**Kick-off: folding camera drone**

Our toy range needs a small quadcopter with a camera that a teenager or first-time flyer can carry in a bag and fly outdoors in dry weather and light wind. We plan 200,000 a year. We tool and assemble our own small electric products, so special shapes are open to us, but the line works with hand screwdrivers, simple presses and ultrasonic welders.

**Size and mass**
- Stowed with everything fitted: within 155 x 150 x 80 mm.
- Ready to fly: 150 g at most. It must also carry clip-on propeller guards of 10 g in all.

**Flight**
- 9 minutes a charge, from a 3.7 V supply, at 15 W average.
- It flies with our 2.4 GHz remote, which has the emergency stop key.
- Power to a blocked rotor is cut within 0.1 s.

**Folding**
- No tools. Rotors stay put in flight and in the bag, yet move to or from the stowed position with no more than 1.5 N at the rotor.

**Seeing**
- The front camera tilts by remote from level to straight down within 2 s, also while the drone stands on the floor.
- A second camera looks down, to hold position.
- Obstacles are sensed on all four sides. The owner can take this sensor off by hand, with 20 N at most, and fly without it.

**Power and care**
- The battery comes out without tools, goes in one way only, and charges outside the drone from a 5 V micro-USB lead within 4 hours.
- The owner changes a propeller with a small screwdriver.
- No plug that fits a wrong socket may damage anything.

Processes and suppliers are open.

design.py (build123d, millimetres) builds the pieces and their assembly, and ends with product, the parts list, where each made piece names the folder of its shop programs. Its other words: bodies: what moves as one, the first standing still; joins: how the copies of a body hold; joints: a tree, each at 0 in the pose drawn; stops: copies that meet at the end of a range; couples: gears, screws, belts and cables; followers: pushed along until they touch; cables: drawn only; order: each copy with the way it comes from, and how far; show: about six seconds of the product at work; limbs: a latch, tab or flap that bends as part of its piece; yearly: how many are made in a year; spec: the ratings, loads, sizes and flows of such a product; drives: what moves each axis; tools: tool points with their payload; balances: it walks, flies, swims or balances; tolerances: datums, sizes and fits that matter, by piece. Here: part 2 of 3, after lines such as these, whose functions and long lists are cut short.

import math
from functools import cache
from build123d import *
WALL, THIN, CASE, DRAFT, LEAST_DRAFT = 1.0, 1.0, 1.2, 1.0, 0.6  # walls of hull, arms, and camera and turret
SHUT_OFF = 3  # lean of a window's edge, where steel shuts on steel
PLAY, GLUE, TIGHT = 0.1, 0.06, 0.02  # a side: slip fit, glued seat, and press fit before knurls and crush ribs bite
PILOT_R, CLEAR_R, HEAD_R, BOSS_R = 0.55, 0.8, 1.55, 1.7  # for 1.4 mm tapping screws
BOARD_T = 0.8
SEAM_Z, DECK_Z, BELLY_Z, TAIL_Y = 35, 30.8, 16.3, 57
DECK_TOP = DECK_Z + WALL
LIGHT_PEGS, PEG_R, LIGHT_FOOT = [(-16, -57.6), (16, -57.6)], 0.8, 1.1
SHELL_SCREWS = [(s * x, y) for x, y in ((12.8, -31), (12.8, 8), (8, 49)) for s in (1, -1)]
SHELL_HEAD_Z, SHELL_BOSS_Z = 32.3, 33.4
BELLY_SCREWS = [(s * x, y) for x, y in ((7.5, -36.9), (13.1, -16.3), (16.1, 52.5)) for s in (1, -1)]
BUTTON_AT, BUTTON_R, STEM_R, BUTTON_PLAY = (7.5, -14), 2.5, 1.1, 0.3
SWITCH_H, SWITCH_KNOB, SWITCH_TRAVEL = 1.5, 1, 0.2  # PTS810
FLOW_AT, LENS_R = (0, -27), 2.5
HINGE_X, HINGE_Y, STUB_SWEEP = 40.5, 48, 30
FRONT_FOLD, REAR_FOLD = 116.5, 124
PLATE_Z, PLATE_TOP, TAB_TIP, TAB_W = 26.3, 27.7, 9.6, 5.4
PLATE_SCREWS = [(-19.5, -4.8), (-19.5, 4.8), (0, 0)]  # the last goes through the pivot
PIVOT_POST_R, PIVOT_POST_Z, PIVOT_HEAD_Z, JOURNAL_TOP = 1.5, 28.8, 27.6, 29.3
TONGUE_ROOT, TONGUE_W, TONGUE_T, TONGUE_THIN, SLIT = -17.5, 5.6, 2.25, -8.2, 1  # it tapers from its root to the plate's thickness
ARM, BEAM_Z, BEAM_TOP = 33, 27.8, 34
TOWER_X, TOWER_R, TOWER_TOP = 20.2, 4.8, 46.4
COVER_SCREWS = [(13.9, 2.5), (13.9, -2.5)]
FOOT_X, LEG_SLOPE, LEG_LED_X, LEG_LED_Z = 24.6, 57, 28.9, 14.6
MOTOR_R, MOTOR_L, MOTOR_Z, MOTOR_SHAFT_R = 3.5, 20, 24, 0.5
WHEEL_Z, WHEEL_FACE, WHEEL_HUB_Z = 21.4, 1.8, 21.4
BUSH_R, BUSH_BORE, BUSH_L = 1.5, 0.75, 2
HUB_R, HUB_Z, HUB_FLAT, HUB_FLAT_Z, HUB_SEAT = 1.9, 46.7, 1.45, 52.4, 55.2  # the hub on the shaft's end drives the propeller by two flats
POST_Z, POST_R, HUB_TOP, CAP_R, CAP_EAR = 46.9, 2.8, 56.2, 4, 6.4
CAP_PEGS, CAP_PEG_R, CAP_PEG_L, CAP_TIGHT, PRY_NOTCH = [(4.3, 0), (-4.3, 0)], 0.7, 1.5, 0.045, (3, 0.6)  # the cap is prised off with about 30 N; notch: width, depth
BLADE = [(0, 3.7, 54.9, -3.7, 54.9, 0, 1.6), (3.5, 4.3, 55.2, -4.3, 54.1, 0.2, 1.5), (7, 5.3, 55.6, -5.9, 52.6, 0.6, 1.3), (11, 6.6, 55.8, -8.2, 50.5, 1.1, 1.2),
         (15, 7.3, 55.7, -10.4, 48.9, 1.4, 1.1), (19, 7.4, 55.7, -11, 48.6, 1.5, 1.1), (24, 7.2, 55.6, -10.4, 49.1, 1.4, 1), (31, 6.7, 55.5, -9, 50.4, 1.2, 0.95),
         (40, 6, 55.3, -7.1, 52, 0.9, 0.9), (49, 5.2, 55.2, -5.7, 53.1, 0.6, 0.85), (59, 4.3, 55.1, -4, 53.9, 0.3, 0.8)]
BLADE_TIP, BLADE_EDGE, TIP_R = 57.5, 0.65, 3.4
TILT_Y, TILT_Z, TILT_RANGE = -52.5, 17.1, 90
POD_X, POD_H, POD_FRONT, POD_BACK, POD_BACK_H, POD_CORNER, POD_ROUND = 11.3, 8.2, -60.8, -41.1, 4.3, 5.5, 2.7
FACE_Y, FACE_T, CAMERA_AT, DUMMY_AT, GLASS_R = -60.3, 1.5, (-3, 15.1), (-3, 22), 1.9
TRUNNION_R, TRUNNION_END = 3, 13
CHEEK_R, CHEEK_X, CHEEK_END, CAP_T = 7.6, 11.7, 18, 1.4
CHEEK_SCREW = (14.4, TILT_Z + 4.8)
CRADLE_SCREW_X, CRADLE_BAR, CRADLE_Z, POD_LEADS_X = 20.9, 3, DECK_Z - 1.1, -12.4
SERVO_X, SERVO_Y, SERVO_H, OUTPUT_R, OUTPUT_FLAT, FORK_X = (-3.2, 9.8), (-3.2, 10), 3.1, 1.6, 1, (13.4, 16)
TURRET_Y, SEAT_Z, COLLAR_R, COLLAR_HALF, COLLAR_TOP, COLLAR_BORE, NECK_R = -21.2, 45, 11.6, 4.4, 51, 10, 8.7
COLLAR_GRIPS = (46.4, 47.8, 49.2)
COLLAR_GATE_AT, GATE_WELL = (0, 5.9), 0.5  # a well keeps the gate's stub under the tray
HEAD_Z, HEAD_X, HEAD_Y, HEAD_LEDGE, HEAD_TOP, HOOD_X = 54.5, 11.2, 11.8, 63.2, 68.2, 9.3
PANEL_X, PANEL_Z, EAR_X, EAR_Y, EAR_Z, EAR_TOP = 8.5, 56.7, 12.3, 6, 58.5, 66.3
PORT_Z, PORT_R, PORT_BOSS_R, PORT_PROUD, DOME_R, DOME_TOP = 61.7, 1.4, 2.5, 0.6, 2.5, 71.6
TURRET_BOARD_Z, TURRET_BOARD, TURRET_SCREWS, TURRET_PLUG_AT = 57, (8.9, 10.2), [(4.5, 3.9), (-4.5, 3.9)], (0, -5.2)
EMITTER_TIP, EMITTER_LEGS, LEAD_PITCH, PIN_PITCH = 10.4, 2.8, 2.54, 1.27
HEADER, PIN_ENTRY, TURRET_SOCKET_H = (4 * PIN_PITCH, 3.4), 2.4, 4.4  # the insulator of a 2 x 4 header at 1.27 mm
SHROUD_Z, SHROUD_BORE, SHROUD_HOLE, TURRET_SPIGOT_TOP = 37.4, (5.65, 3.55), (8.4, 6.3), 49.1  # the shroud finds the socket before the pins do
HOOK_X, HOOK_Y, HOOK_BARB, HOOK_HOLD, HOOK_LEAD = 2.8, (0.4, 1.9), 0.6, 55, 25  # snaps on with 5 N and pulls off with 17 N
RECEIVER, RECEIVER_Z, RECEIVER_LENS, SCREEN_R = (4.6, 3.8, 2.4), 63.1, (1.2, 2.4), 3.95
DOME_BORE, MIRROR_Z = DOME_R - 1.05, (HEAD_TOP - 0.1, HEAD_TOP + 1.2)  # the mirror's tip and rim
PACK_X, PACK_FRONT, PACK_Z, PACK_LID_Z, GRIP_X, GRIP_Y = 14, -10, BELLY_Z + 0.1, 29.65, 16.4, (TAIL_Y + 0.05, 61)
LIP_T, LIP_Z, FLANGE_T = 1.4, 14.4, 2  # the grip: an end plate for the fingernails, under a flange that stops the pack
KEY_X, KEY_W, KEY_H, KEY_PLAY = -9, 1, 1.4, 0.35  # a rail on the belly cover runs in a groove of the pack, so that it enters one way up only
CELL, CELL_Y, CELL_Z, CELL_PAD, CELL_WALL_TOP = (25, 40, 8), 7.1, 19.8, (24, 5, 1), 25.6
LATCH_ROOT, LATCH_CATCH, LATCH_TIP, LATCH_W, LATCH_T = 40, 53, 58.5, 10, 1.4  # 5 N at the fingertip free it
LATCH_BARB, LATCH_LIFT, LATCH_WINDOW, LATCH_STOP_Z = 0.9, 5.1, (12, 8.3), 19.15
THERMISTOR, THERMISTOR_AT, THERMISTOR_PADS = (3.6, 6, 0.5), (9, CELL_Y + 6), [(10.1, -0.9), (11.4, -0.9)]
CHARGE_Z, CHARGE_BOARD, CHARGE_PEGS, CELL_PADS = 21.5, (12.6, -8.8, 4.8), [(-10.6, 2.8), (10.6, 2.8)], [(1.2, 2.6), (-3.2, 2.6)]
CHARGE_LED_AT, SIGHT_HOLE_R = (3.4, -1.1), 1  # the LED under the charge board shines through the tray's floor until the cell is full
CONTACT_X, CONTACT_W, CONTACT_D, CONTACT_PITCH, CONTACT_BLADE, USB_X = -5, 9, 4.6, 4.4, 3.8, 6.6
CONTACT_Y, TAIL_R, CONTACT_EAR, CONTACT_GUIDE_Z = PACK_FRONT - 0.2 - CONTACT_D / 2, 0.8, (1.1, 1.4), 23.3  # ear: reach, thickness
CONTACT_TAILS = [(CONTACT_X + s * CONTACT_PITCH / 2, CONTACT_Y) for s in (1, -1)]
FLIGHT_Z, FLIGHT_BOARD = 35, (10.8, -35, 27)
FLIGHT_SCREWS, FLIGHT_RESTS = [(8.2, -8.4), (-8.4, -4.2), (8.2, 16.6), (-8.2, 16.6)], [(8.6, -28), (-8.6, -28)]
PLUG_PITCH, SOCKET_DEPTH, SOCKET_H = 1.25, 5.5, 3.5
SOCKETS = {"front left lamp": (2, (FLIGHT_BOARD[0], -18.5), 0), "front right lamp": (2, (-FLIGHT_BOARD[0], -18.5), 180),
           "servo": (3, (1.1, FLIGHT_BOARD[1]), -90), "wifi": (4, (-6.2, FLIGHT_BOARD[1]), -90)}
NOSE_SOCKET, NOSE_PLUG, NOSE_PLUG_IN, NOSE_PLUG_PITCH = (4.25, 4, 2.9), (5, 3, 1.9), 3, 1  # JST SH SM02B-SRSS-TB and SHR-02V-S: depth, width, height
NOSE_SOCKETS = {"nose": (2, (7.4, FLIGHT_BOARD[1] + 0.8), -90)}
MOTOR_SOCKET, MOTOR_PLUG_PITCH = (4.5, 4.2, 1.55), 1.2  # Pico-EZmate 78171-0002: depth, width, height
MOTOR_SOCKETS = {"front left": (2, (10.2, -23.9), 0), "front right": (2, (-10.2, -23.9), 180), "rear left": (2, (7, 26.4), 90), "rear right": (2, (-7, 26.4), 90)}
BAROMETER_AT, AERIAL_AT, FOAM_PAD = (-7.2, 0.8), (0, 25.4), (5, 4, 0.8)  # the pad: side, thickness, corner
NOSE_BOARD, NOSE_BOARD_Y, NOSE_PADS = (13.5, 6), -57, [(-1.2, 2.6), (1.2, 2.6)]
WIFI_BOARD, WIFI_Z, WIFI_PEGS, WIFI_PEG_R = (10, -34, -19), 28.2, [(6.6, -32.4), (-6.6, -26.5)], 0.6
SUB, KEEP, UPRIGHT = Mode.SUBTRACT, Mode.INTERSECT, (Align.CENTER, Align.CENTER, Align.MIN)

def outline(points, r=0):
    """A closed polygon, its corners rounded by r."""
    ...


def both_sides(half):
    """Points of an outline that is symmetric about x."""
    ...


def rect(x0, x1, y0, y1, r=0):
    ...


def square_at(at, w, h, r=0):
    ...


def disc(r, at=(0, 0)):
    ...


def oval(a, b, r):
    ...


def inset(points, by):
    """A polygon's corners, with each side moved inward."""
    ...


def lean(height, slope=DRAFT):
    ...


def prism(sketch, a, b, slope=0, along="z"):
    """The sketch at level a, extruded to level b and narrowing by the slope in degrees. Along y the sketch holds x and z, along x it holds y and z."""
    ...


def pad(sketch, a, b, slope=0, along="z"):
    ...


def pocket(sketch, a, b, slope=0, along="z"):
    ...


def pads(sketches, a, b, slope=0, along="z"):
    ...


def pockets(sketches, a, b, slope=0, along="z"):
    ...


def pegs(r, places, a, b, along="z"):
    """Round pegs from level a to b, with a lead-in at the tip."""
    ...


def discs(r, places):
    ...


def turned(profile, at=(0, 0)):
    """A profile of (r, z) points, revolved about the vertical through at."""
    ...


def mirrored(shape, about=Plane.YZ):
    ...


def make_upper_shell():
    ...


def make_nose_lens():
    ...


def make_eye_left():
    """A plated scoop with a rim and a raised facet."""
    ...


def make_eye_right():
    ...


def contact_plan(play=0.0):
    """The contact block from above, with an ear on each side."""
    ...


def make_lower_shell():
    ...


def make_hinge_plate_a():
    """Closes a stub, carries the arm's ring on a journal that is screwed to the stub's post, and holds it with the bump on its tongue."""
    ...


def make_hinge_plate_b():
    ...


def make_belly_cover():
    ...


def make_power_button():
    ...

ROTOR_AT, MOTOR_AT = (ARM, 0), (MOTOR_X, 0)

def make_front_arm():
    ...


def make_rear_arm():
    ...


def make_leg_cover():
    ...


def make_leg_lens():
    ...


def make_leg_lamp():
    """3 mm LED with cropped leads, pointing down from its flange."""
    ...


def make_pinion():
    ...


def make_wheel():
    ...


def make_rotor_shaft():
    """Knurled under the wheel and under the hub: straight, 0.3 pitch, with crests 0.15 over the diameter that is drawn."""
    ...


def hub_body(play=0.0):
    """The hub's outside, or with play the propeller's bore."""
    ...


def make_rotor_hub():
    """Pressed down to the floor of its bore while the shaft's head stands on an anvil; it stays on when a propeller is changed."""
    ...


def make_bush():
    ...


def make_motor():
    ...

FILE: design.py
def make_motor_rotor():
    with BuildPart() as p:
        pad(disc(MOTOR_SHAFT_R), WHEEL_Z - 0.3, MOTOR_Z + 3)
        pad(disc(MOTOR_R - 0.6), MOTOR_Z + 2.9, MOTOR_Z + MOTOR_L - 2.9)
    return p.part


def camber_line(row, up=0.0):
    """Five points from the trailing to the leading edge: on the mean line, or on the upper (1) or lower (-1) face."""
    r, lead_y, lead_z, trail_y, trail_z, camber, thick = row
    return [Vector(r, trail_y + (lead_y - trail_y) * t, trail_z + (lead_z - trail_z) * t + 4 * t * (1 - t) * (camber + up * (thick - BLADE_EDGE) / 2) + up * BLADE_EDGE / 2) for t in (0, 0.25, 0.5, 0.75, 1)]


def blade_body():
    wires = []
    for row in BLADE:
        upper, lower = camber_line(row, 1), camber_line(row, -1)
        wires.append(Wire([Edge.make_spline(upper, parameters=range(5)), Edge.make_line(upper[-1], lower[-1]), Edge.make_spline(lower[::-1], parameters=range(5)), Edge.make_line(lower[0], upper[0])]))
    with BuildPart() as p:
        add(Solid.make_loft(wires))
        add(prism(rect(0.4, 70, -20, 20), 40, 60), mode=KEEP)
        with BuildSketch() as tip:  # rounds the two corners
            add(rect(BLADE_TIP - 8, 70, -12, 12))
            add(outline([(BLADE_TIP - 30, -13.5), (BLADE_TIP, -3.9), (BLADE_TIP, 4.1), (BLADE_TIP - 30, 11.5)], TIP_R), mode=SUB)
        pocket(tip.face(), 40, 60)
    return p.solid()


def lozenge(r, reach, end_r):
    """A circle with two tapering ears along x."""
    sine = (r - end_r) / (reach - end_r)
    cosine, c = math.sqrt(1 - sine ** 2), reach - end_r
    with BuildSketch() as s:
        with BuildLine():
            for k in (1, -1):
                ThreePointArc((-k * r * sine, k * r * cosine), (0, k * r), (k * r * sine, k * r * cosine))
                ThreePointArc((k * (c + end_r * sine), end_r * cosine), (k * reach, 0), (k * (c + end_r * sine), -end_r * cosine))
                for j in (1, -1):
                    Line((k * r * sine, j * r * cosine), (k * (c + end_r * sine), j * end_r * cosine))
        make_face()
    return s.face()


def make_propeller_a():
    """Turns anticlockwise seen from above. It slips over the hub, and one screw under the cap holds it."""
    blade = blade_body()
    with BuildPart() as p:
        pad(lozenge(CAP_R, CAP_EAR + 0.6, 2.3), HUB_TOP - 2.6, HUB_TOP)
        fillet(p.faces().sort_by(Axis.Z)[-1].edges(), 0.4)
        pad(disc(POST_R + 0.1), HUB_TOP - 2, POST_Z, LEAST_DRAFT)
        add([blade, blade.rotate(Axis.Z, 180)])
        add(hub_body(PLAY / 2), mode=SUB)
        pocket(disc(CLEAR_R), HUB_SEAT, HUB_TOP)
        with BuildSketch(Plane.XY.offset(HUB_TOP)):  # hexagons, whose flats yield to the cap's round pegs over the whole scatter of the sizes
            with Locations(CAP_PEGS):
                RegularPolygon(CAP_PEG_R - CAP_TIGHT, 6, major_radius=False)
        extrude(amount=-CAP_PEG_L - 0.2, mode=SUB)
        pockets([rect(-PRY_NOTCH[0] / 2, PRY_NOTCH[0] / 2, s * (CAP_R - 1), s * (CAP_R + 1)) for s in (1, -1)], HUB_TOP, HUB_TOP - PRY_NOTCH[1])
    return p.part


def make_propeller_b():
    return mirrored(make_propeller_a(), Plane.XZ)


def make_hub_cap():
    """Covers the propeller's screw; a peg under each ear holds it."""
    with BuildPart() as p:
        pad(disc(CAP_R), HUB_TOP, HUB_TOP + 0.8)
        with Locations((0, 0, HUB_TOP + 0.8)):
            Sphere(CAP_R, arc_size1=0, align=UPRIGHT)
        pad(lozenge(CAP_R - 0.3, CAP_EAR, 1.9), HUB_TOP, HUB_TOP + 1.2, 25)
        pocket(disc(CAP_R - THIN), HUB_TOP, HUB_TOP + 0.8)
        with Locations((0, 0, HUB_TOP + 0.8)):
            Sphere(CAP_R - THIN, arc_size1=0, align=UPRIGHT, mode=SUB)
        pegs(CAP_PEG_R, CAP_PEGS, HUB_TOP, HUB_TOP - CAP_PEG_L)
    return p.part


# Camera

TILT_AT = (TILT_Y, TILT_Z)


def pod_corners(half=POD_H, corner=POD_CORNER):
    return [(POD_X, TILT_Z + half), (-POD_X, TILT_Z + half), (-POD_X, TILT_Z - half + corner), (corner - POD_X, TILT_Z - half), (POD_X, TILT_Z - half)]


def pod_plan(inward=0.0):
    return outline(inset(pod_corners(), inward), max(POD_ROUND - inward, 0.4))


def trunnions(near, far):
    """Half of each hollow trunnion, on one side of the case's seam."""
    with BuildPart() as p:
        pads([disc(TRUNNION_R, TILT_AT)], POD_X - 0.6, TRUNNION_END, along="x")
        pads([disc(TRUNNION_R, TILT_AT)], 0.6 - POD_X, -TRUNNION_END, along="x")
        add(prism(rect(-20, 20, near, far), 0, 30), mode=KEEP)
    return p.part


POD_PEGS = [(-8.6, TILT_Z + 5.6), (8.6, TILT_Z + 5.6), (8.6, TILT_Z - 5.6)]


def make_camera_front():
    ledge = FACE_Y + FACE_T
    with BuildPart() as p:
        pad(pod_plan(), TILT_Y, POD_FRONT, LEAST_DRAFT, "y")
        chamfer(p.faces().sort_by(Axis.Y)[0].edges(), 0.2)
        add(trunnions(TILT_Y, POD_FRONT))
        pocket(pod_plan(CASE), TILT_Y, ledge + CASE, LEAST_DRAFT, "y")
        pocket(pod_plan(CASE + 0.1), POD_FRONT, ledge, along="y")
        pocket(pod_plan(1.9), POD_FRONT, TILT_Y, along="y")
        pads(discs(BOSS_R + 0.2, POD_PEGS), ledge + 0.1, TILT_Y, LEAST_DRAFT, "y")
        pegs(PEG_R - PLAY, POD_PEGS, TILT_Y, TILT_Y + 2.1, "y")
        pocket(disc(TRUNNION_R - WALL, TILT_AT), -20, 20, along="x")
    return p.part


def pod_back_body(inward):
    """It narrows to the rear, to swing up under the nose."""
    rows = [(TILT_Y, POD_H, POD_CORNER, 0), (TILT_Y + 3.6, POD_H - 0.1, POD_CORNER, 0.05), (POD_BACK - inward, POD_BACK_H + 0.35 * inward, 2.6, 0.15)]
    return Solid.make_loft([(Plane.XZ.offset(-y) * outline(inset(pod_corners(half, corner), inward + narrow), POD_ROUND - inward)).outer_wire() for y, half, corner, narrow in rows], ruled=True)


def make_camera_back():
    with BuildPart() as p:
        add(pod_back_body(0))
        add(trunnions(TILT_Y, POD_BACK))
        add(pod_back_body(CASE), mode=SUB)
        add([prism(disc(BOSS_R + 0.2, at), POD_BACK, TILT_Y, LEAST_DRAFT, "y") & pod_back_body(THIN / 2) for at in POD_PEGS])
        add([prism(square_at((x, TILT_Z), 1.2, 20), POD_BACK, TILT_Y + 2, LEAST_DRAFT, "y") & pod_back_body(THIN / 2) for x in (0, 5)])  # ribs that locate the servo
        pocket(rect(SERVO_X[0] - PLAY, SERVO_X[1] + 0.05, TILT_Z - SERVO_H - TIGHT, TILT_Z + SERVO_H + TIGHT), TILT_Y, TILT_Y + SERVO_Y[1], along="y")
        pockets(discs(PEG_R, POD_PEGS), TILT_Y, TILT_Y + 2.4, along="y")
        pocket(disc(TRUNNION_R - WALL, TILT_AT), -20, 20, along="x")
    return p.part


def make_faceplate():
    with BuildPart() as p:
        pad(pod_plan(CASE + 0.15), FACE_Y, FACE_Y + FACE_T, along="y")
        pocket(outline([(3.2, 18.8), (-7.6, 18.8), (-8.9, 15), (-5.1, 11.2), (3.2, 11.2)], 0.3), FACE_Y, FACE_Y + 0.35, along="y")
        pocket(outline([(3.2, 19.9), (3.2, 26), (-6.4, 26), (-7.8, 19.9)]), FACE_Y, FACE_Y + 0.3, along="y")
        pocket(disc(LENS_R + GLUE, CAMERA_AT), FACE_Y, FACE_Y + FACE_T, along="y")
        pocket(disc(GLASS_R - 0.2, DUMMY_AT), FACE_Y, FACE_Y + 0.4, along="y")
    return p.part


def make_camera_module():
    """Looks along +z from the shoulder of its barrel."""
    with BuildPart() as p:
        pad(disc(LENS_R), 0, 1.5)
        pad(disc(LENS_R + 0.5), 0, -1)
        pad(square_at((0, 0), 6.5, 6.5, 0.7), -1, -2.4)
        pocket(disc(GLASS_R - 0.15), 0.9, 1.5)
    return p.part


def make_lens_glass():
    with BuildPart() as p:
        add(turned([(0, 0), (GLASS_R - 0.25, 0), (GLASS_R - 0.25, 0.35), (1.1, 0.6), (0.5, 0.72), (0, 0.75)]))
    return p.part


def make_servo():
    with BuildPart() as p:
        pad(rect(TILT_Y + SERVO_Y[0], TILT_Y + SERVO_Y[1], TILT_Z - SERVO_H, TILT_Z + SERVO_H, 0.4), *SERVO_X, along="x")
        pocket(disc(OUTPUT_R + 0.03, TILT_AT), SERVO_X[1] - 4, SERVO_X[1], along="x")
        pocket(disc(OUTPUT_R + 0.85, TILT_AT), SERVO_X[1] - 4, SERVO_X[1] - 1, along="x")
    return p.part


def make_servo_output():
    with BuildPart() as p:
        pad(disc(OUTPUT_R, TILT_AT), SERVO_X[1] - 2, FORK_X[1], along="x")
        pad(disc(OUTPUT_R + 0.8, TILT_AT), SERVO_X[1] - 3.95, SERVO_X[1] - 1.05, along="x")
        pockets([rect(TILT_Y - 3, TILT_Y + 3, TILT_Z + s * OUTPUT_FLAT, TILT_Z + s * 3) for s in (1, -1)], FORK_X[0] - 0.2, FORK_X[1], along="x")
    return p.part


def cheek_slab(way, start=CHEEK_X):
    """The width of the left cheek, drafted away from the seam."""
    return prism(rect(start, CHEEK_END, 0, 40), TILT_Y, TILT_Y + way * 12, LEAST_DRAFT, "y")


def cheek_half(way):
    """Behind (1) or ahead of (-1) the tilt axis: a half drum, open outward, with half of the trunnion's bearing."""
    with BuildPart() as p:
        pad(disc(CHEEK_R, TILT_AT), CHEEK_X - 1, CHEEK_END + 1, along="x")
        add(cheek_slab(way), mode=KEEP)
        add(prism(disc(CHEEK_R - THIN, TILT_AT), CHEEK_X, 22, along="x") & prism(rect(CHEEK_X + WALL, 24, 0, 40), TILT_Y, TILT_Y + way * 12, LEAST_DRAFT, "y"), mode=SUB)
        add(prism(disc(BOSS_R + (0.2 if way > 0 else 0.75), CHEEK_SCREW), TILT_Y + way * 8, TILT_Y, LEAST_DRAFT, "y") & prism(disc(CHEEK_R - 0.3, TILT_AT), CHEEK_X + 0.4, 20, along="x"))
        pocket(disc(TRUNNION_R + PLAY, TILT_AT), CHEEK_X - 1, TRUNNION_END + 0.2, along="x")
    return p.solid()


def make_cheek_left():
    with BuildPart() as p:
        add(cheek_half(-1))
        pocket(disc(CLEAR_R, CHEEK_SCREW), TILT_Y, TILT_Y - 9, along="y")
        pocket(disc(HEAD_R - 0.1 + lean(7.5), CHEEK_SCREW), TILT_Y - 9, TILT_Y - 1.5, DRAFT, "y")
    return p.part


def make_cheek_right():
    return mirrored(make_cheek_left())


def make_cradle():
    with BuildPart() as side:
        add(cheek_half(1))
        add(prism(rect(CHEEK_X + 0.1, CHEEK_END - 0.1, TILT_Z + 6, DECK_Z), TILT_Y, TILT_Y + 2.4, along="y").cut(prism(disc(CHEEK_R - 0.5, TILT_AT), 0, 30, along="x")))
        pocket(disc(PILOT_R, CHEEK_SCREW), TILT_Y, TILT_Y + 4.2, along="y")
    with BuildPart() as p:
        add([side.solid(), side.solid().mirror(Plane.YZ)])
        pad(rect(-CRADLE_SCREW_X - 2, CRADLE_SCREW_X + 2, TILT_Y - CRADLE_BAR, TILT_Y + CRADLE_BAR, 1.5), CRADLE_Z, DECK_Z)
        pockets(discs(CLEAR_R, [(s * CRADLE_SCREW_X, TILT_Y) for s in (1, -1)]), CRADLE_Z, DECK_Z)
        # the fork that holds the servo's output by its flats
        add(prism(rect(*FORK_X, TILT_Z - 2.3, TILT_Z + 2.3), TILT_Y + 8, TILT_Y - 1.6, LEAST_DRAFT, "y") & prism(disc(CHEEK_R - 0.3, TILT_AT), 0, 30, along="x"))
        pocket(rect(FORK_X[0] - 0.1, FORK_X[1] + 0.1, TILT_Z - OUTPUT_FLAT - TIGHT, TILT_Z + OUTPUT_FLAT + TIGHT), TILT_Y - 2, TILT_Y + OUTPUT_R, along="y")
        pocket(square_at((-CHEEK_SCREW[0] - 0.4, TILT_Z - 0.3), 3.5, 5.8, 0.8), TILT_Y + 4, TILT_Y + 9, along="y")  # the pod's leads and their plugs pass here
    return p.part


def make_cheek_cap():
    bore = CHEEK_R - THIN - GLUE
    with BuildPart() as p:
        add(turned([(0, 0.3), (bore - THIN, 0.3), (bore - THIN, -0.9), (bore - 0.2, -0.9), (bore, -0.6), (bore, 0), (CHEEK_R - 0.3, 0), (CHEEK_R - 0.3, CAP_T), (0, CAP_T)]))
        fillet(p.edges().sort_by(Axis.Z)[-1], 0.9)
    return p.part


# Turret

def collar_plan(r, y=0.0):
    return oval((0, y - COLLAR_HALF), (0, y + COLLAR_HALF), r)


def turret_plug_hole():
    return square_at(TURRET_PLUG_AT, HEADER[0] + 0.5, HEADER[1] + 0.5, 0.3)


def shroud_bore():
    return prism(square_at(TURRET_PLUG_AT, *SHROUD_BORE, 0.5), SHROUD_Z, HEAD_Z, -LEAST_DRAFT)


HOOK_ROOT = HEAD_Z - CASE
HOOK_CREST = SEAT_Z - WALL - (HOOK_BARB - PLAY) / math.tan(math.radians(HOOK_HOLD))


def hook_window():
    """The steel that forms the top of the barb comes down through the collar's top."""
    return prism(rect(-HOOK_X, HOOK_X, HOOK_Y[1], HOOK_Y[1] + 1.5), HOOK_CREST, HEAD_Z, -LEAST_DRAFT)


def turret_hook():
    """Hangs from the collar's top; its barb catches under the seat."""
    (back, face), top = HOOK_Y, HOOK_ROOT + 0.1
    tip = HOOK_CREST - 0.2 - (HOOK_BARB + 0.3) / math.tan(math.radians(HOOK_LEAD))
    side = [(back, top), (face - lean(top - HOOK_CREST, LEAST_DRAFT), top), (face, HOOK_CREST + HOOK_BARB / math.tan(math.radians(HOOK_HOLD))), (face + HOOK_BARB, HOOK_CREST), (face + HOOK_BARB, HOOK_CREST - 0.2),
            (face - 0.3, tip), (back + lean(top - tip, LEAST_DRAFT), tip)]
    return prism(outline(side), -HOOK_X, HOOK_X, along="x") & prism(rect(-HOOK_X, HOOK_X, -5, 5), top, tip, LEAST_DRAFT)


def make_turret_collar():
    slope = 6.5
    with BuildPart() as p:
        pad(collar_plan(COLLAR_R), SEAT_Z, COLLAR_TOP, slope)
        pocket(collar_plan(COLLAR_R - 1.8), COLLAR_TOP - 0.6, COLLAR_TOP)
        pad(disc(NECK_R), COLLAR_TOP - 0.6, HEAD_Z, DRAFT)
        for z in COLLAR_GRIPS:
            pads([rect(s * 10.4, s * (COLLAR_R - lean(z - SEAT_Z, slope) + 0.2), -3.2, 3.2) for s in (1, -1)], z, z + 0.95)
        pocket(collar_plan(COLLAR_BORE), SEAT_Z, TURRET_SPIGOT_TOP + PLAY, DRAFT)
        pocket(collar_plan(COLLAR_BORE + 0.3), SEAT_Z, SEAT_Z + 0.3, 45)
        pocket(disc(NECK_R - CASE), SEAT_Z + 3, HEAD_Z - CASE, DRAFT)
        shroud = prism(square_at(TURRET_PLUG_AT, *(v + 2.25 for v in SHROUD_BORE), 1.6), SHROUD_Z, HOOK_ROOT + 0.1, -LEAST_DRAFT)  # it also keys the turret
        add([shroud & prism(disc(COLLAR_BORE), SHROUD_Z, COLLAR_TOP - 1), shroud & prism(disc(NECK_R - 0.5), COLLAR_TOP - 1, HEAD_Z)])
        add(shroud_bore(), mode=SUB)
        pocket(square_at(TURRET_PLUG_AT, *(v + 0.6 for v in SHROUD_BORE), 0.8), SHROUD_Z, SHROUD_Z + 0.6, 30)
        pad(disc(2.1, COLLAR_GATE_AT), HOOK_ROOT, HOOK_ROOT - GATE_WELL)
        pocket(disc(1.1, COLLAR_GATE_AT), HEAD_Z, HEAD_Z - GATE_WELL)
        add(hook_window(), mode=SUB)
        add(turret_hook())
        pockets(discs(CLEAR_R, TURRET_SCREWS), HEAD_Z - CASE, HEAD_Z)
    return p.part


def head_tray_body(inward):
    with BuildPart() as p:
        pad(rect(inward * 1.5 - HEAD_X, HEAD_X - inward * 1.5, inward - HEAD_Y, HEAD_Y - inward, 0.4), HEAD_LEDGE, HEAD_Z + inward, LEAST_DRAFT)
        add(prism(rect(inward - HEAD_X, HEAD_X - inward, HEAD_Z + inward, 80, 3.6 - inward), -15, 15, along="y"), mode=KEEP)
    return p.solid()


def head_notches():
    """Where the hood's end panels and ears lie in the tray's walls."""
    panel = prism(rect(-PANEL_X - 0.25, PANEL_X + 0.25, -20, 20), HEAD_LEDGE, PANEL_Z - PLAY, DRAFT) & prism(rect(-PANEL_X - 0.3, PANEL_X + 0.3, PANEL_Z - PLAY, 80, 2.1), -20, 20, along="y")
    return [panel, prism(rect(-20, 20, -EAR_Y - 0.2, EAR_Y + 0.2), HEAD_LEDGE, EAR_Z - PLAY, DRAFT)]


def make_turret_tray():
    with BuildPart() as p:
        add(head_tray_body(0))
        add([head_tray_body(CASE), *head_notches()], mode=SUB)
        pads(discs(BOSS_R + 0.1, TURRET_SCREWS), HEAD_Z + 0.5, TURRET_BOARD_Z)
        pockets([*discs(CLEAR_R, TURRET_SCREWS), turret_plug_hole()], HEAD_Z, TURRET_BOARD_Z)
    return p.part


def hood_body(inward):
    """The top of the turret's head, down to the tray's ledge, and its two ears, which reach below it."""
    with BuildPart() as p:
        pad(rect(inward - HOOD_X, HOOD_X - inward, inward - HEAD_Y, HEAD_Y - inward, 0.4), HEAD_LEDGE, HEAD_TOP - inward, LEAST_DRAFT)
        add(prism(rect(inward - HOOD_X + 0.05, HOOD_X - inward - 0.05, 40, HEAD_TOP - inward, 2.2 - inward), -15, 15, along="y"), mode=KEEP)
        if inward:
            pad(ear_plan(inward), EAR_Z, EAR_TOP - inward, LEAST_DRAFT)
        else:
            pad(ear_plan(0), HEAD_LEDGE, EAR_TOP, LEAST_DRAFT)
            pad(ear_plan(0), HEAD_LEDGE, EAR_Z, LEAST_DRAFT)
    return p.solid()


def ear_plan(inward):
    return outline(inset(both_sides([(EAR_X, EAR_Y - 2), (HEAD_X - 0.4, EAR_Y), (0.4 - HEAD_X, EAR_Y), (-EAR_X, EAR_Y - 2)]), inward), 1.2 - 0.7 * inward)


PORTS = [("x", EAR_X), ("x", -EAR_X), ("y", HEAD_Y), ("y", -HEAD_Y)]


def make_turret_hood():
    with BuildPart() as p:
        add(hood_body(0))
        pocket(rect(-HOOD_X - PLAY, HOOD_X + PLAY, -10, 10), EAR_Z, HEAD_LEDGE, LEAST_DRAFT)
        add(hood_body(CASE), mode=SUB)
        with BuildSketch() as frame:
            add(rect(-HEAD_X, HEAD_X, HEAD_LEDGE, DOME_TOP))
            add(rect(-PANEL_X, PANEL_X, PANEL_Z, HEAD_TOP - 0.9, 1.4), mode=SUB)
        for s in (1, -1):  # end panels, which stand a little proud of the roof
            pocket(frame.face(), s * (HEAD_Y - 0.25), s * (HEAD_Y + 1), along="y")
            add(prism(rect(-PANEL_X, PANEL_X, s * (HEAD_Y - CASE), s * HEAD_Y), HEAD_LEDGE, PANEL_Z, LEAST_DRAFT) & prism(rect(-PANEL_X - 0.1, PANEL_X + 0.1, PANEL_Z, 80, 2), -20, 20, along="y"))
        for along, face in PORTS:
            way = math.copysign(1, face)
            pad(disc(PORT_BOSS_R, (0, PORT_Z)), face - way * 0.4, face + way * PORT_PROUD, along=along)
            pocket(disc(PORT_R, (0, PORT_Z)), face - way * 2, face + way, along=along)
        pad(disc(SCREEN_R + 1.2), HEAD_TOP - 0.5, HEAD_LEDGE + PLAY, LEAST_DRAFT)  # laps over the receiver's screen
        pocket(disc(SCREEN_R + 0.15), HEAD_LEDGE, HEAD_TOP - CASE, LEAST_DRAFT)
        pads(discs(BOSS_R + 0.1, TURRET_SCREWS), HEAD_TOP - 0.5, TURRET_BOARD_Z + BOARD_T, LEAST_DRAFT)
        pockets(discs(PILOT_R, TURRET_SCREWS), TURRET_BOARD_Z, TURRET_BOARD_Z + 5.5)
        pocket(disc(DOME_R + GLUE), HEAD_TOP - 2, HEAD_TOP)
    return p.part


def make_turret_dome():
    flange = HEAD_TOP - CASE
    with BuildPart() as p:
        pad(disc(DOME_R), flange, DOME_TOP - DOME_R)
        with Locations((0, 0, DOME_TOP - DOME_R)):
            Sphere(DOME_R, arc_size1=0, align=UPRIGHT)
        pad(disc(DOME_R + 0.8), flange, flange - THIN)
        pocket(disc(DOME_BORE), flange - THIN, DOME_TOP - DOME_R)
        with Locations((0, 0, DOME_TOP - DOME_R)):
            Sphere(DOME_BORE, arc_size1=0, align=UPRIGHT, mode=SUB)
    return p.part


def make_turret_mirror():
    """A plated cone in the top of the dome: it turns level echoes from all round down on to the receiver."""
    (tip, rim), r = MIRROR_Z, DOME_BORE - 0.03
    with BuildPart() as p:
        with Locations((0, 0, DOME_TOP - DOME_R)):
            Sphere(r)
        add(turned([(0, tip), (0.15, tip), (0.15 + rim - tip, rim), (r + 0.2, rim + 0.25), (r + 0.2, DOME_TOP), (0, DOME_TOP)]), mode=KEEP)
    return p.part


def make_receiver_screen():
    """A black cup on a slotted stem: it sets the receiver's height, and shuts the emitters' light out."""
    floor = RECEIVER_Z - THIN
    with BuildPart() as p:
        pad(square_at((0, 0), 4.9, 3.2, 0.4), floor, TURRET_BOARD_Z + BOARD_T, LEAST_DRAFT)
        pad(disc(SCREEN_R), floor, HEAD_TOP - CASE - THIN - PLAY, LEAST_DRAFT)
        pocket(disc(SCREEN_R - 1.05), RECEIVER_Z, HEAD_TOP)
        pocket(square_at((0, 0), 2 * PIN_PITCH + 0.5, 1), TURRET_BOARD_Z, RECEIVER_Z)
    return p.part


def make_emitter():
    """3 mm infrared LED that looks along +x, its leads bent down to the board."""
    flange = EMITTER_TIP - 5.1
    with BuildPart() as p:
        pad(disc(1.5, (0, PORT_Z)), flange, EMITTER_TIP, along="x")
        fillet(p.edges().sort_by(Axis.X)[-1], 1.4)
        pad(disc(1.9, (0, PORT_Z)), flange, flange + 1, along="x")
        for s in (1, -1):
            pad(square_at((s * LEAD_PITCH / 2, PORT_Z), 0.5, 0.5), EMITTER_LEGS - 0.25, flange, along="x")
            pad(square_at((EMITTER_LEGS, s * LEAD_PITCH / 2), 0.5, 0.5), TURRET_BOARD_Z + BOARD_T, PORT_Z)
    return p.part


def make_receiver():
    top = RECEIVER_Z + RECEIVER[2]
    with BuildPart() as p:
        pad(square_at((0, 0), *RECEIVER[:2], 0.4), RECEIVER_Z, top)
        pad(disc(RECEIVER_LENS[0]), top, top + RECEIVER_LENS[1])
        fillet(p.edges().sort_by(Axis.Z)[-1], 1.1)
        pads([square_at((k * PIN_PITCH, 0), 0.45, 0.45) for k in (-1, 0, 1)], TURRET_BOARD_Z + BOARD_T, RECEIVER_Z)
    return p.part


TURRET_PINS = [((i - 1.5) * PIN_PITCH, (j - 0.5) * PIN_PITCH) for i in range(4) for j in range(2)]


def make_turret_plug():
    """Stacking pin header, 2 x 4 at 1.27 mm."""
    socket_top = FLIGHT_Z + BOARD_T + TURRET_SOCKET_H
    with BuildPart() as p:
        pad(square_at((0, 0), *HEADER), TURRET_BOARD_Z, TURRET_BOARD_Z - 2.5)
        pad(square_at((0, 0), *HEADER), socket_top + 0.3, socket_top + 2.8)
        pads([square_at(at, 0.4, 0.4) for at in TURRET_PINS], socket_top - PIN_ENTRY, TURRET_BOARD_Z - 1)
    return p.part


def make_turret_socket():
    with BuildPart() as p:
        pad(square_at((0, 0), 4 * PIN_PITCH + 0.4, 3), 0, TURRET_SOCKET_H)
        pockets([square_at(at, 0.4 - TIGHT, 0.4 - TIGHT) for at in TURRET_PINS], 1, TURRET_SOCKET_H)
        pockets([square_at(at, 1, 1) for at in TURRET_PINS], TURRET_SOCKET_H, TURRET_SOCKET_H - 0.4, 40)
    return p.part


# Battery pack

def pack_plan(inward=0.0):
    return rect(inward - PACK_X, PACK_X - inward, PACK_FRONT + inward, GRIP_Y[1] - inward, 1.4 - inward)

def grip_plan(front=GRIP_Y[0]):
    return rect(-GRIP_X, GRIP_X, front, GRIP_Y[1], 0.6)


def key_groove():
    """Under the pack, with a flared mouth."""
    half, mouth = KEY_W / 2 + KEY_PLAY, KEY_W / 2 + KEY_PLAY + 0.5
    side = [(mouth, PACK_FRONT - 1), (half, PACK_FRONT + 2), (half, TAIL_Y)]
    return prism(outline([*((KEY_X + x, y) for x, y in side), *((KEY_X - x, y) for x, y in side[::-1])]), PACK_Z - 0.1, CELL_Z - THIN)


USB_W, USB_H, PACK_SOCKET_H = 7.6, 2.6, 5.4
PACK_PORTS = [(CONTACT_X, CONTACT_W, PACK_SOCKET_H), (USB_X, USB_W, USB_H)]  # x, width, height over the board


def pack_port_notches():
    return [prism(rect(x - w / 2 - 0.55, x + w / 2 + 0.55, PACK_FRONT - 1, PACK_FRONT + 1.9), PACK_LID_Z, CHARGE_Z + BOARD_T - 0.2, SHUT_OFF) for x, w, _ in PACK_PORTS]


def make_battery_tray():
    floor, half, wall = PACK_Z + THIN, LATCH_W / 2, CELL_Y - CELL_PAD[2]
    channel = KEY_W / 2 + KEY_PLAY + THIN
    with BuildPart() as p:
        pad(pack_plan(), PACK_LID_Z, PACK_Z, LEAST_DRAFT)
        pad(grip_plan(), PACK_LID_Z, PACK_LID_Z - FLANGE_T)
        pad(rect(-GRIP_X, GRIP_X, GRIP_Y[1] - LIP_T, GRIP_Y[1], 0.6), PACK_LID_Z, LIP_Z, LEAST_DRAFT)
        pocket(pack_plan(THIN), PACK_LID_Z, floor, LEAST_DRAFT)
        add(pack_port_notches(), mode=SUB)
        # The cell is taped to the channel over the key's groove and to two ribs; a wall with a foam pad shields it from the charge board.
        pad(rect(KEY_X - channel, KEY_X + channel, PACK_FRONT + 0.6, TAIL_Y + THIN), floor, CELL_Z)
        pad(rect(KEY_X - channel - 0.35, KEY_X + channel + 0.35, PACK_FRONT + 0.6, PACK_FRONT + 2), floor, CELL_Z)
        pads([rect(-KEY_X - THIN / 2, -KEY_X + THIN / 2, wall, CELL_Y + CELL[1] - 2), rect(KEY_X, -KEY_X, LATCH_ROOT - THIN, LATCH_ROOT)], floor, CELL_Z)
        pad(rect(0.5 - PACK_X, PACK_X - 0.5, wall - 1.1, wall + 0.03), floor, CELL_WALL_TOP, LEAST_DRAFT)
        pads([rect(s * 7, s * (PACK_X - 0.5), CELL_Y + CELL[1] + 0.1, CELL_Y + CELL[1] + 1.3) for s in (1, -1)], floor, CELL_WALL_TOP, LEAST_DRAFT)  # stop the cell's rear end, on both sides of the latch
        pads(discs(BOSS_R, CHARGE_PEGS), floor, CHARGE_Z, DRAFT)
        pegs(PEG_R - PLAY, CHARGE_PEGS, CHARGE_Z, CHARGE_Z + 1.4)
        pads([rect(s * 10.8, s * 13.2, PACK_FRONT + 0.6, PACK_FRONT + 2) for s in (1, -1)], floor, CHARGE_Z, DRAFT)
        add(key_groove(), mode=SUB)
        pockets([oval((x, y), (x, y + 11), 1.2) for x in (-4.5, 0, 4.5) for y in (9, 24)], PACK_Z, floor)  # vents
        pocket(disc(SIGHT_HOLE_R, CHARGE_LED_AT), PACK_Z, floor)
        # the latch: a tongue in the floor, whose barb drops into the belly cover's window
        with BuildSketch() as slit:
            add(rect(-half - SLIT, half + SLIT, LATCH_ROOT, LATCH_TIP + SLIT, 0.45))
            add(rect(-half, half, LATCH_ROOT - 1, LATCH_TIP), mode=SUB)
        pocket(slit.face(), PACK_Z, floor)
        pad(outline([(LATCH_ROOT, floor), (LATCH_ROOT, PACK_Z + LATCH_T), (LATCH_CATCH - 3.5, floor)]), -half, half, along="x")
        pad(outline([(LATCH_CATCH - 6, PACK_Z), (LATCH_CATCH - 3.5, PACK_Z - LATCH_BARB), (LATCH_CATCH, PACK_Z - LATCH_BARB), (LATCH_CATCH, PACK_Z)]), -half, half, along="x")
    return p.part


def make_battery_lid():
    with BuildPart() as p:
        pad(pack_plan(), PACK_LID_Z, PACK_LID_Z + THIN)
        add(prism(grip_plan(), PACK_LID_Z, SEAM_Z - 0.6, DRAFT) & prism(outline([(-GRIP_X, 20), (-GRIP_X, 31.6), (3 - GRIP_X, SEAM_Z), (GRIP_X - 3, SEAM_Z), (GRIP_X, 31.6), (GRIP_X, 20)]), 50, 70, along="y"))
        pocket(rect(3 - GRIP_X, GRIP_X - 3, GRIP_Y[0] + WALL, GRIP_Y[1] - WALL), PACK_LID_Z, SEAM_Z - 1.8, DRAFT)
        pads([rect(s * (PACK_X - 2.1), s * (PACK_X - 1.1), PACK_FRONT + 3, TAIL_Y - 2) for s in (1, -1)], PACK_LID_Z, PACK_LID_Z - 1.2)  # lips
        pad(rect(-LATCH_W / 2, LATCH_W / 2, LATCH_TIP - 1.3, LATCH_TIP, 0.3), SEAM_Z - 1.7, LATCH_STOP_Z, LEAST_DRAFT)  # keeps the latch from being bent too far
        pockets([oval((x, y), (x, y + 11), 1.4) for x in (-7.5, -2.5, 2.5, 7.5) for y in (10, 26, 42)], PACK_LID_Z, PACK_LID_Z + THIN)  # vents
        for x, w, h in PACK_PORTS:
            pad(rect(x - w / 2, x + w / 2, PACK_FRONT + 0.05, PACK_FRONT + 1.15), PACK_LID_Z, CHARGE_Z + BOARD_T + h + 0.2, LEAST_DRAFT)
    return p.part


def make_cell():
    with BuildPart() as p:
        pad(rect(-CELL[0] / 2, CELL[0] / 2, 0, CELL[2], 1.5), 0, CELL[1], along="y")
    return p.part


def make_cell_pad():
    with BuildPart() as p:
        pad(square_at((0, 0), *CELL_PAD[:2], FOAM_PAD[2]), 0, CELL_PAD[2])
    return p.part


def make_thermistor():
    with BuildPart() as p:
        pad(square_at((0, 0), *THERMISTOR[:2], 0.5), 0, THERMISTOR[2])
    return p.part


def contact_blades():
    return [square_at((s * CONTACT_PITCH / 2, CHARGE_Z + BOARD_T + PACK_SOCKET_H / 2), 0.6, 3) for s in (1, -1)]


def make_contact_block():
    """Two-pole blade plug with mounting ears; its tails stand up into the flight board."""
    face = PACK_FRONT - 0.2
    with BuildPart() as p:
        pad(Pos(-CONTACT_X, 0) * contact_plan(), CHARGE_Z + BOARD_T, FLIGHT_Z)
        chamfer(p.faces().sort_by(Axis.Z)[0].edges(), 0.3)
        pads(contact_blades(), face, face + CONTACT_BLADE - 0.6, along="y")
        pads(contact_blades(), face + CONTACT_BLADE - 0.6, face + CONTACT_BLADE, 18, "y")
        pads([disc(TAIL_R - 0.04, (x - CONTACT_X, y)) for x, y in CONTACT_TAILS], FLIGHT_Z, FLIGHT_Z + BOARD_T + 0.8)
    return p.part


def make_pack_socket():
    with BuildPart() as p:
        pad(rect(-CONTACT_W / 2, CONTACT_W / 2, PACK_FRONT + 0.1, PACK_FRONT + 6.1), CHARGE_Z + BOARD_T, CHARGE_Z + BOARD_T + PACK_SOCKET_H)
        pockets(contact_blades(), PACK_FRONT, PACK_FRONT + 5.3, along="y")
        pockets(contact_blades(), PACK_FRONT + 0.7, PACK_FRONT + 0.1, -40, "y")
    return p.part


def make_usb_socket():
    """Micro-USB B receptacle: mouth 6.9 x 1.85."""
    low = CHARGE_Z + BOARD_T
    with BuildPart() as p:
        pad(rect(-USB_W / 2, USB_W / 2, low, low + USB_H, 0.4), PACK_FRONT + 0.1, PACK_FRONT + 5.7, along="y")
        pocket(outline([(-3.45, low + 2.25), (3.45, low + 2.25), (3.45, low + 1.15), (2.7, low + 0.4), (-2.7, low + 0.4), (-3.45, low + 1.15)]), PACK_FRONT, PACK_FRONT + 3.7, along="y")
        pad(rect(-2.5, 2.5, low + 1.35, low + 1.95), PACK_FRONT + 1, PACK_FRONT + 3.7, along="y")
    return p.part


# Boards, and the parts on them that meet other pieces

def bare_board(sketch, holes=()):
    with BuildPart() as p:
        pad(sketch, 0, BOARD_T)
        if holes:
            pockets(holes, 0, BOARD_T)
    return p.part


def make_flight_board():
    return bare_board(rect(-FLIGHT_BOARD[0], *FLIGHT_BOARD), discs(CLEAR_R, FLIGHT_SCREWS) + discs(TAIL_R, CONTACT_TAILS))


def make_turret_board():
    return bare_board(rect(-TURRET_BOARD[0], TURRET_BOARD[0], -TURRET_BOARD[1], TURRET_BOARD[1]), discs(CLEAR_R, TURRET_SCREWS))


def make_charge_board():
    return bare_board(rect(-CHARGE_BOARD[0], *CHARGE_BOARD), discs(PEG_R, CHARGE_PEGS))


def make_nose_board():
    return bare_board(rect(-NOSE_BOARD[0], NOSE_BOARD[0], 0, NOSE_BOARD[1]))


def make_wifi_module():
    with BuildPart() as p:
        pad(rect(-WIFI_BOARD[0], *WIFI_BOARD, 1), WIFI_Z, WIFI_Z + BOARD_T)
        pad(rect(-2, 8.5, WIFI_BOARD[1] + 3.5, WIFI_BOARD[2] - 1, 0.5), WIFI_Z, WIFI_Z - 1.6)  # screening can
        pads([square_at((-6.5, y), 5, 3) for y in (-30, -23)], WIFI_Z, WIFI_Z - 1.2)  # camera sockets
        pockets(discs(WIFI_PEG_R + PLAY, WIFI_PEGS), WIFI_Z, WIFI_Z + BOARD_T)
    return p.part


def plug_width(pins):
    return (pins - 1) * PLUG_PITCH + 2


def make_socket(pins):
    """1.25 mm right-angle header; its mouth is at the origin and faces +x."""
    w = plug_width(pins)
    with BuildPart() as p:
        pad(rect(-SOCKET_DEPTH, 0, -w / 2 - 0.5, w / 2 + 0.5), 0, SOCKET_H)
        pocket(rect(-w / 2, w / 2, 0.5, SOCKET_H - 0.5), -3, 0, along="x")
        pocket(rect(-0.6, 0.6, SOCKET_H - 0.5, SOCKET_H), -3, 0, along="x")  # keyway
    return p.part


def make_plug(pins):
    w = plug_width(pins) + 2 * TIGHT
    with BuildPart() as p:
        pad(rect(-w / 2, w / 2, 0.5, SOCKET_H - 0.5), -3, 1.2, along="x")
        pad(rect(-0.5, 0.5, SOCKET_H - 0.5, SOCKET_H - 0.1), -2.6, 1.2, along="x")
    return p.part


def nose_plug_section(tight=0.0):
    """A rib along the foot of each side keys it."""
    _, width, height = NOSE_PLUG
    low, half = (NOSE_SOCKET[2] - height) / 2, width / 2 + tight
    side = [(half + 0.2, low), (half + 0.2, low + 0.5), (half, low + 0.5), (half, low + height)]
    return outline([*side, *((-y, z) for y, z in side[::-1])])


def make_nose_socket():
    """1 mm side-entry header; its mouth is at the origin and faces +x."""
    depth, width, height = NOSE_SOCKET
    with BuildPart() as p:
        pad(rect(-depth, 0, -width / 2, width / 2), 0, height)
        pocket(nose_plug_section(), -NOSE_PLUG_IN, 0, along="x")
    return p.part


def make_nose_plug():
    with BuildPart() as p:
        pad(nose_plug_section(TIGHT), -NOSE_PLUG_IN, NOSE_PLUG[0] - NOSE_PLUG_IN, along="x")
    return p.part


def motor_plug_plan(tight=0.0):
    """Its narrow nose, through which the leads leave, keys it."""
    return outline(both_sides([(0, 1.1), (-0.6, 1.1), (-0.6, 1.6 + tight), (0.6 - MOTOR_SOCKET[0], 1.6 + tight)]))


def make_motor_socket():
    """It is plugged from above; the leads' mouth is at the origin and faces +x."""
    depth, width, height = MOTOR_SOCKET
    with BuildPart() as p:
        pad(rect(-depth, 0, -width / 2, width / 2), 0, height)
        pocket(motor_plug_plan(), 0.35, height)
    return p.part


def make_motor_plug():
    with BuildPart() as p:
        pad(motor_plug_plan(TIGHT), 0.35, MOTOR_SOCKET[2])
    return p.part


def make_switch():
    with BuildPart() as p:
        pad(square_at((0, 0), 3.2, 4.2, 0.3), -SWITCH_H, 0)
        pocket(disc(0.95), -SWITCH_H, -SWITCH_H + 0.3)
        pocket(disc(1.25), -SWITCH_H + 0.3, -SWITCH_H + 0.7 + SWITCH_TRAVEL)
    return p.part


def make_switch_knob():
    with BuildPart() as p:
        pad(disc(0.9), -SWITCH_H - SWITCH_KNOB, -SWITCH_H + 0.3)
        pad(disc(1.2), -SWITCH_H + 0.3, -SWITCH_H + 0.7)
    return p.part


def make_barometer():
    with BuildPart() as p:
        pad(square_at((0, 0), 2.5, 2), 0, 1)
    return p.part


def make_foam_pad():
    with BuildPart() as p:
        pad(square_at((0, 0), FOAM_PAD[0], FOAM_PAD[0], FOAM_PAD[2]), 0, FOAM_PAD[1])
    return p.part


def make_screw(length):
    """TAPPING 1.4, pan head with cross recess."""
    with BuildPart() as p:
        add(turned([(0, -length), (0.15, -length), (0.7, 1.12 - length), (0.7, 0), (1.35, 0), (1.35, 0.67), (0.95, 1.16), (0, 1.16)]))
        pockets([square_at((0, 0), 1.4, 0.35), square_at((0, 0), 0.35, 1.4)], 0.6, 1.2)
    return p.part


# The four corners: side, end, fold, heading of the stowed propeller, and its sense seen from above (1 anticlockwise)
FRONT_STOW, REAR_STOW = 67.3, 70
CORNERS = {"front left": (1, -1, FRONT_FOLD, FRONT_STOW, -1), "front right": (-1, -1, FRONT_FOLD, 180 - FRONT_STOW, 1),
           "rear left": (1, 1, REAR_FOLD, REAR_STOW, 1), "rear right": (-1, 1, REAR_FOLD, 180 - REAR_STOW, -1)}


def stub_place(corner):
    side, end = CORNERS[corner][:2]
    return Pos(side * HINGE_X, end * HINGE_Y) * Rot(0, 0, 90 - side * (90 - end * STUB_SWEEP))


def hand(corner):
    """1 where the arm folds anticlockwise seen from above."""
    return -CORNERS[corner][0] * CORNERS[corner][1]


def arm_place(corner):
    return stub_place(corner) * Rot(0, 0, hand(corner) * CORNERS[corner][2])


def point(place, *p):
    return [round(v, 3) for v in (place * Pos(*p)).position]


def heading(place, *d):
    return [round(v, 3) for v in (place * Pos(*d)).position - place.position]


def propeller_place(corner):
    return Pos(*point(arm_place(corner), ARM, 0, 0)) * Rot(0, 0, CORNERS[corner][3])


def socket_place(name):
    _, at, facing = {**SOCKETS, **NOSE_SOCKETS, **MOTOR_SOCKETS}[name]
    return Pos(*at, FLIGHT_Z + BOARD_T) * Rot(0, 0, facing)


def sockets_of(pins):
    return [name for name, socket in SOCKETS.items() if socket[0] == pins]


ARMS = [arm_place(c) for c in CORNERS]
ROTORS, MOTORS = [a * Pos(*ROTOR_AT) for a in ARMS], [a * Pos(*MOTOR_AT) for a in ARMS]
LEG_LENS = Pos(LEG_LED_X, 0, (LEG_LED_X - FOOT_X) * math.tan(math.radians(LEG_SLOPE))) * Rot(0, -LEG_SLOPE, 0) * Rot(180, 0, 0)
FROM_BELOW, FROM_AHEAD = Rot(180, 0, 0), Rot(90, 0, 0)
TURRET = Pos(0, TURRET_Y)
FRONT_CAMERA = Pos(CAMERA_AT[0], FACE_Y + FACE_T, CAMERA_AT[1]) * FROM_AHEAD
FLOW_CAMERA = Pos(*FLOW_AT, BELLY_Z + 0.3) * FROM_BELOW
BOARD_TOP = FLIGHT_Z + BOARD_T

if __name__ == "__main__":
    front_arm, rear_arm, leg_cover, leg_lens, leg_lamp, bush = make_front_arm(), make_rear_arm(), make_leg_cover(), make_leg_lens(), make_leg_lamp(), make_bush()
    motor, motor_rotor, pinion, wheel, shaft, cap = make_motor(), make_motor_rotor(), make_pinion(), make_wheel(), make_rotor_shaft(), make_hub_cap()
    propeller_a, propeller_b, plate_a, plate_b = make_propeller_a(), make_propeller_b(), make_hinge_plate_a(), make_hinge_plate_b()
    camera, glass, cheek_cap, emitter = make_camera_module(), make_lens_glass(), make_cheek_cap(), make_emitter()
    hub, motor_socket, motor_plug = make_rotor_hub(), make_motor_socket(), make_motor_plug()
    short_screw, screw, long_screw = make_screw(4), make_screw(5), make_screw(8)
    socket, plug = ({pins: make(pins) for pins in (2, 3, 4)} for make in (make_socket, make_plug))
    assembly = Compound(children=[
        Location() * make_lower_shell(),  # Lower shell-1
        Location() * make_upper_shell(),  # Upper shell-1
        Location() * make_belly_cover(),  # Belly cover-1
        Location() * make_nose_lens(),  # Nose lens-1
        Location() * make_eye_left(),  # Left eye-1
        Location() * make_eye_right(),  # Right eye-1
        Pos(*BUTTON_AT) * make_power_button(),  # Power button-1
        *[stub_place(c) * plate_a for c in CORNERS if hand(c) > 0],  # Hinge plate A
        *[stub_place(c) * plate_b for c in CORNERS if hand(c) < 0],  # Hinge plate B
        *[a * front_arm for a in ARMS[:2]],  # Front arm
        *[a * rear_arm for a in ARMS[2:]],  # Rear arm
        *[a * leg_cover for a in ARMS],  # Leg cover
        *[a * LEG_LENS * leg_lens for a in ARMS[:2]],  # Leg lens
        *[a * LEG_LENS * leg_lens for a in ARMS[2:]],  # Leg blank
        *[a * Pos(LEG_LED_X, 0, LEG_LED_Z) * leg_lamp for a in ARMS[:2]],  # Leg LED
        *[r * Pos(0, 0, z) * bush for r in ROTORS for z in (MOTOR_Z, TOWER_TOP - BUSH_L)],  # Bush
        *[m * motor for m in MOTORS],  # Motor
        *[m * motor_rotor for m in MOTORS],  # Motor rotor
        *[m * Rot(0, 0, 180) * pinion for m in MOTORS],  # Pinion
        *[r * wheel for r in ROTORS],  # Spur gear
        *[r * shaft for r in ROTORS],  # Rotor shaft
        *[propeller_place(c) * hub for c in CORNERS],  # Rotor hub
        *[propeller_place(c) * propeller_a for c in CORNERS if CORNERS[c][4] > 0],  # Propeller A
        *[propeller_place(c) * propeller_b for c in CORNERS if CORNERS[c][4] < 0],  # Propeller B
        *[propeller_place(c) * cap for c in CORNERS],  # Hub cap
        Location() * make_cradle(),  # Camera cradle-1
        Location() * make_cheek_left(),  # Left cheek-1
        Location() * make_cheek_right(),  # Right cheek-1
        *[Pos(s * CHEEK_END, *TILT_AT) * Rot(0, s * 90, 0) * cheek_cap for s in (1, -1)],  # Cheek cap
        Location() * make_camera_front(),  # Camera front-1
        Location() * make_camera_back(),  # Camera back-1
        Location() * make_faceplate(),  # Faceplate-1
        FRONT_CAMERA * camera,  # Front camera-1
        FLOW_CAMERA * camera,  # Flow camera-1
        FRONT_CAMERA * Pos(0, 0, 0.9) * glass,  # Lens glass-1
        Pos(DUMMY_AT[0], FACE_Y + 0.4, DUMMY_AT[1]) * FROM_AHEAD * glass,  # Lens glass-2
        FLOW_CAMERA * Pos(0, 0, 0.9) * glass,  # Lens glass-3
        Location() * make_servo(),  # Tilt servo-1
        Location() * make_servo_output(),  # Servo output-1
        TURRET * make_turret_collar(),  # Turret collar-1
        TURRET * make_turret_tray(),  # Turret tray-1
        TURRET * make_turret_hood(),  # Turret hood-1
        TURRET * make_turret_dome(),  # Turret dome-1
        TURRET * make_turret_mirror(),  # Turret mirror-1
        TURRET * make_receiver_screen(),  # Receiver screen-1
        TURRET * Pos(0, 0, TURRET_BOARD_Z) * make_turret_board(),  # Turret board-1
        *[TURRET * Rot(0, 0, 90 * k) * emitter for k in range(4)],  # IR emitter
        TURRET * make_receiver(),  # IR receiver-1
        TURRET * Pos(*TURRET_PLUG_AT) * make_turret_plug(),  # Turret plug-1
        TURRET * Pos(*TURRET_PLUG_AT, BOARD_TOP) * make_turret_socket(),  # Turret socket-1
        Pos(0, 0, FLIGHT_Z) * make_flight_board(),  # Flight board-1
        Pos(*BAROMETER_AT, BOARD_TOP) * make_barometer(),  # Barometer-1
        Pos(*BAROMETER_AT, BOARD_TOP) * make_foam_pad(),  # Foam pad-1
        Pos(*BUTTON_AT, FLIGHT_Z) * make_switch(),  # Power switch-1
        Pos(*BUTTON_AT, FLIGHT_Z) * make_switch_knob(),  # Switch knob-1
        *[socket_place(n) * socket[2] for n in sockets_of(2)],  # Socket 2-pin
        *[socket_place(n) * socket[3] for n in sockets_of(3)],  # Socket 3-pin
        *[socket_place(n) * socket[4] for n in sockets_of(4)],  # Socket 4-pin
        *[socket_place(n) * plug[2] for n in sockets_of(2)],  # Plug 2-pin
        *[socket_place(n) * plug[3] for n in sockets_of(3)],  # Plug 3-pin
        *[socket_place(n) * plug[4] for n in sockets_of(4)],  # Plug 4-pin
        socket_place("nose") * make_nose_socket(),  # Nose socket-1
        socket_place("nose") * make_nose_plug(),  # Nose plug-1
        *[socket_place(c) * motor_socket for c in CORNERS],  # Motor socket
        *[socket_place(c) * motor_plug for c in CORNERS],  # Motor plug
        Pos(0, NOSE_BOARD_Y + BOARD_T, DECK_TOP) * FROM_AHEAD * make_nose_board(),  # Nose LED board-1
        Location() * make_wifi_module(),  # WiFi module-1
        Pos(CONTACT_X, 0) * make_contact_block(),  # Contact block-1
        Location() * make_battery_tray(),  # Battery tray-1
        Location() * make_battery_lid(),  # Battery lid-1
        Pos(0, CELL_Y, CELL_Z) * make_cell(),  # Cell-1
        Pos(0, CELL_Y, CELL_Z + 0.3 + CELL_PAD[1] / 2) * FROM_AHEAD * make_cell_pad(),  # Cell pad-1
        Pos(*THERMISTOR_AT, CELL_Z + CELL[2]) * make_thermistor(),  # Cell thermistor-1
        Pos(0, 0, CHARGE_Z) * make_charge_board(),  # Charge board-1
        Pos(CONTACT_X, 0) * make_pack_socket(),  # Pack socket-1
        Pos(USB_X, 0) * make_usb_socket(),  # USB socket-1
        *[a * Pos(*at, BEAM_Z) * FROM_BELOW * short_screw for a in ARMS for at in COVER_SCREWS],  # Short screw
        *[Pos(*at, BOARD_TOP) * short_screw for at in FLIGHT_SCREWS],  # Short screw
        *[r * Pos(0, 0, HUB_TOP) * short_screw for r in ROTORS],  # Short screw
        *[stub_place(c) * Pos(*at, z) * FROM_BELOW * screw for c in CORNERS for at, z in zip(PLATE_SCREWS, (PLATE_Z, PLATE_Z, PIVOT_HEAD_Z))],  # Screw
        *[Pos(*at, SHELL_HEAD_Z) * FROM_BELOW * screw for at in SHELL_SCREWS],  # Screw
        *[Pos(*at, BELLY_Z - WALL) * FROM_BELOW * screw for at in BELLY_SCREWS],  # Screw
        *[Pos(s * CRADLE_SCREW_X, TILT_Y, CRADLE_Z) * FROM_BELOW * screw for s in (1, -1)],  # Screw
        *[Pos(s * CHEEK_SCREW[0], TILT_Y - 1.5, CHEEK_SCREW[1]) * FROM_AHEAD * screw for s in (1, -1)],  # Screw
        *[TURRET * Pos(*at, HEAD_Z - CASE) * FROM_BELOW * long_screw for at in TURRET_SCREWS],  # Long screw
    ])


def made(name, material, finish):
    return {name: {"folder": name.lower().replace(" ", "_"), "material": material, "finish": finish}}


def bought(name, what, finish, material, grams):
    return {name: {"bought": what, "finish": finish, "material": material, "grams": grams}}


def copies(name, first, last):
    return [f"{name}-{k}" for k in range(first, last + 1)]


GREY, DARK = "#66676a plastic", "#38393c plastic"
MOTOR = "coreless DC motor 7 x 20 mm, 3.7 V, 60000 rpm free, 44000 rpm at 1.7 A, 6.3 W"
SERVO, SWITCH = "micro servo 1.7 g, 3.7 V, with gearbox and potentiometer", "tactile push switch PTS810, 3.2 x 4.2 x 2.5, SMD"
PIECES = {}
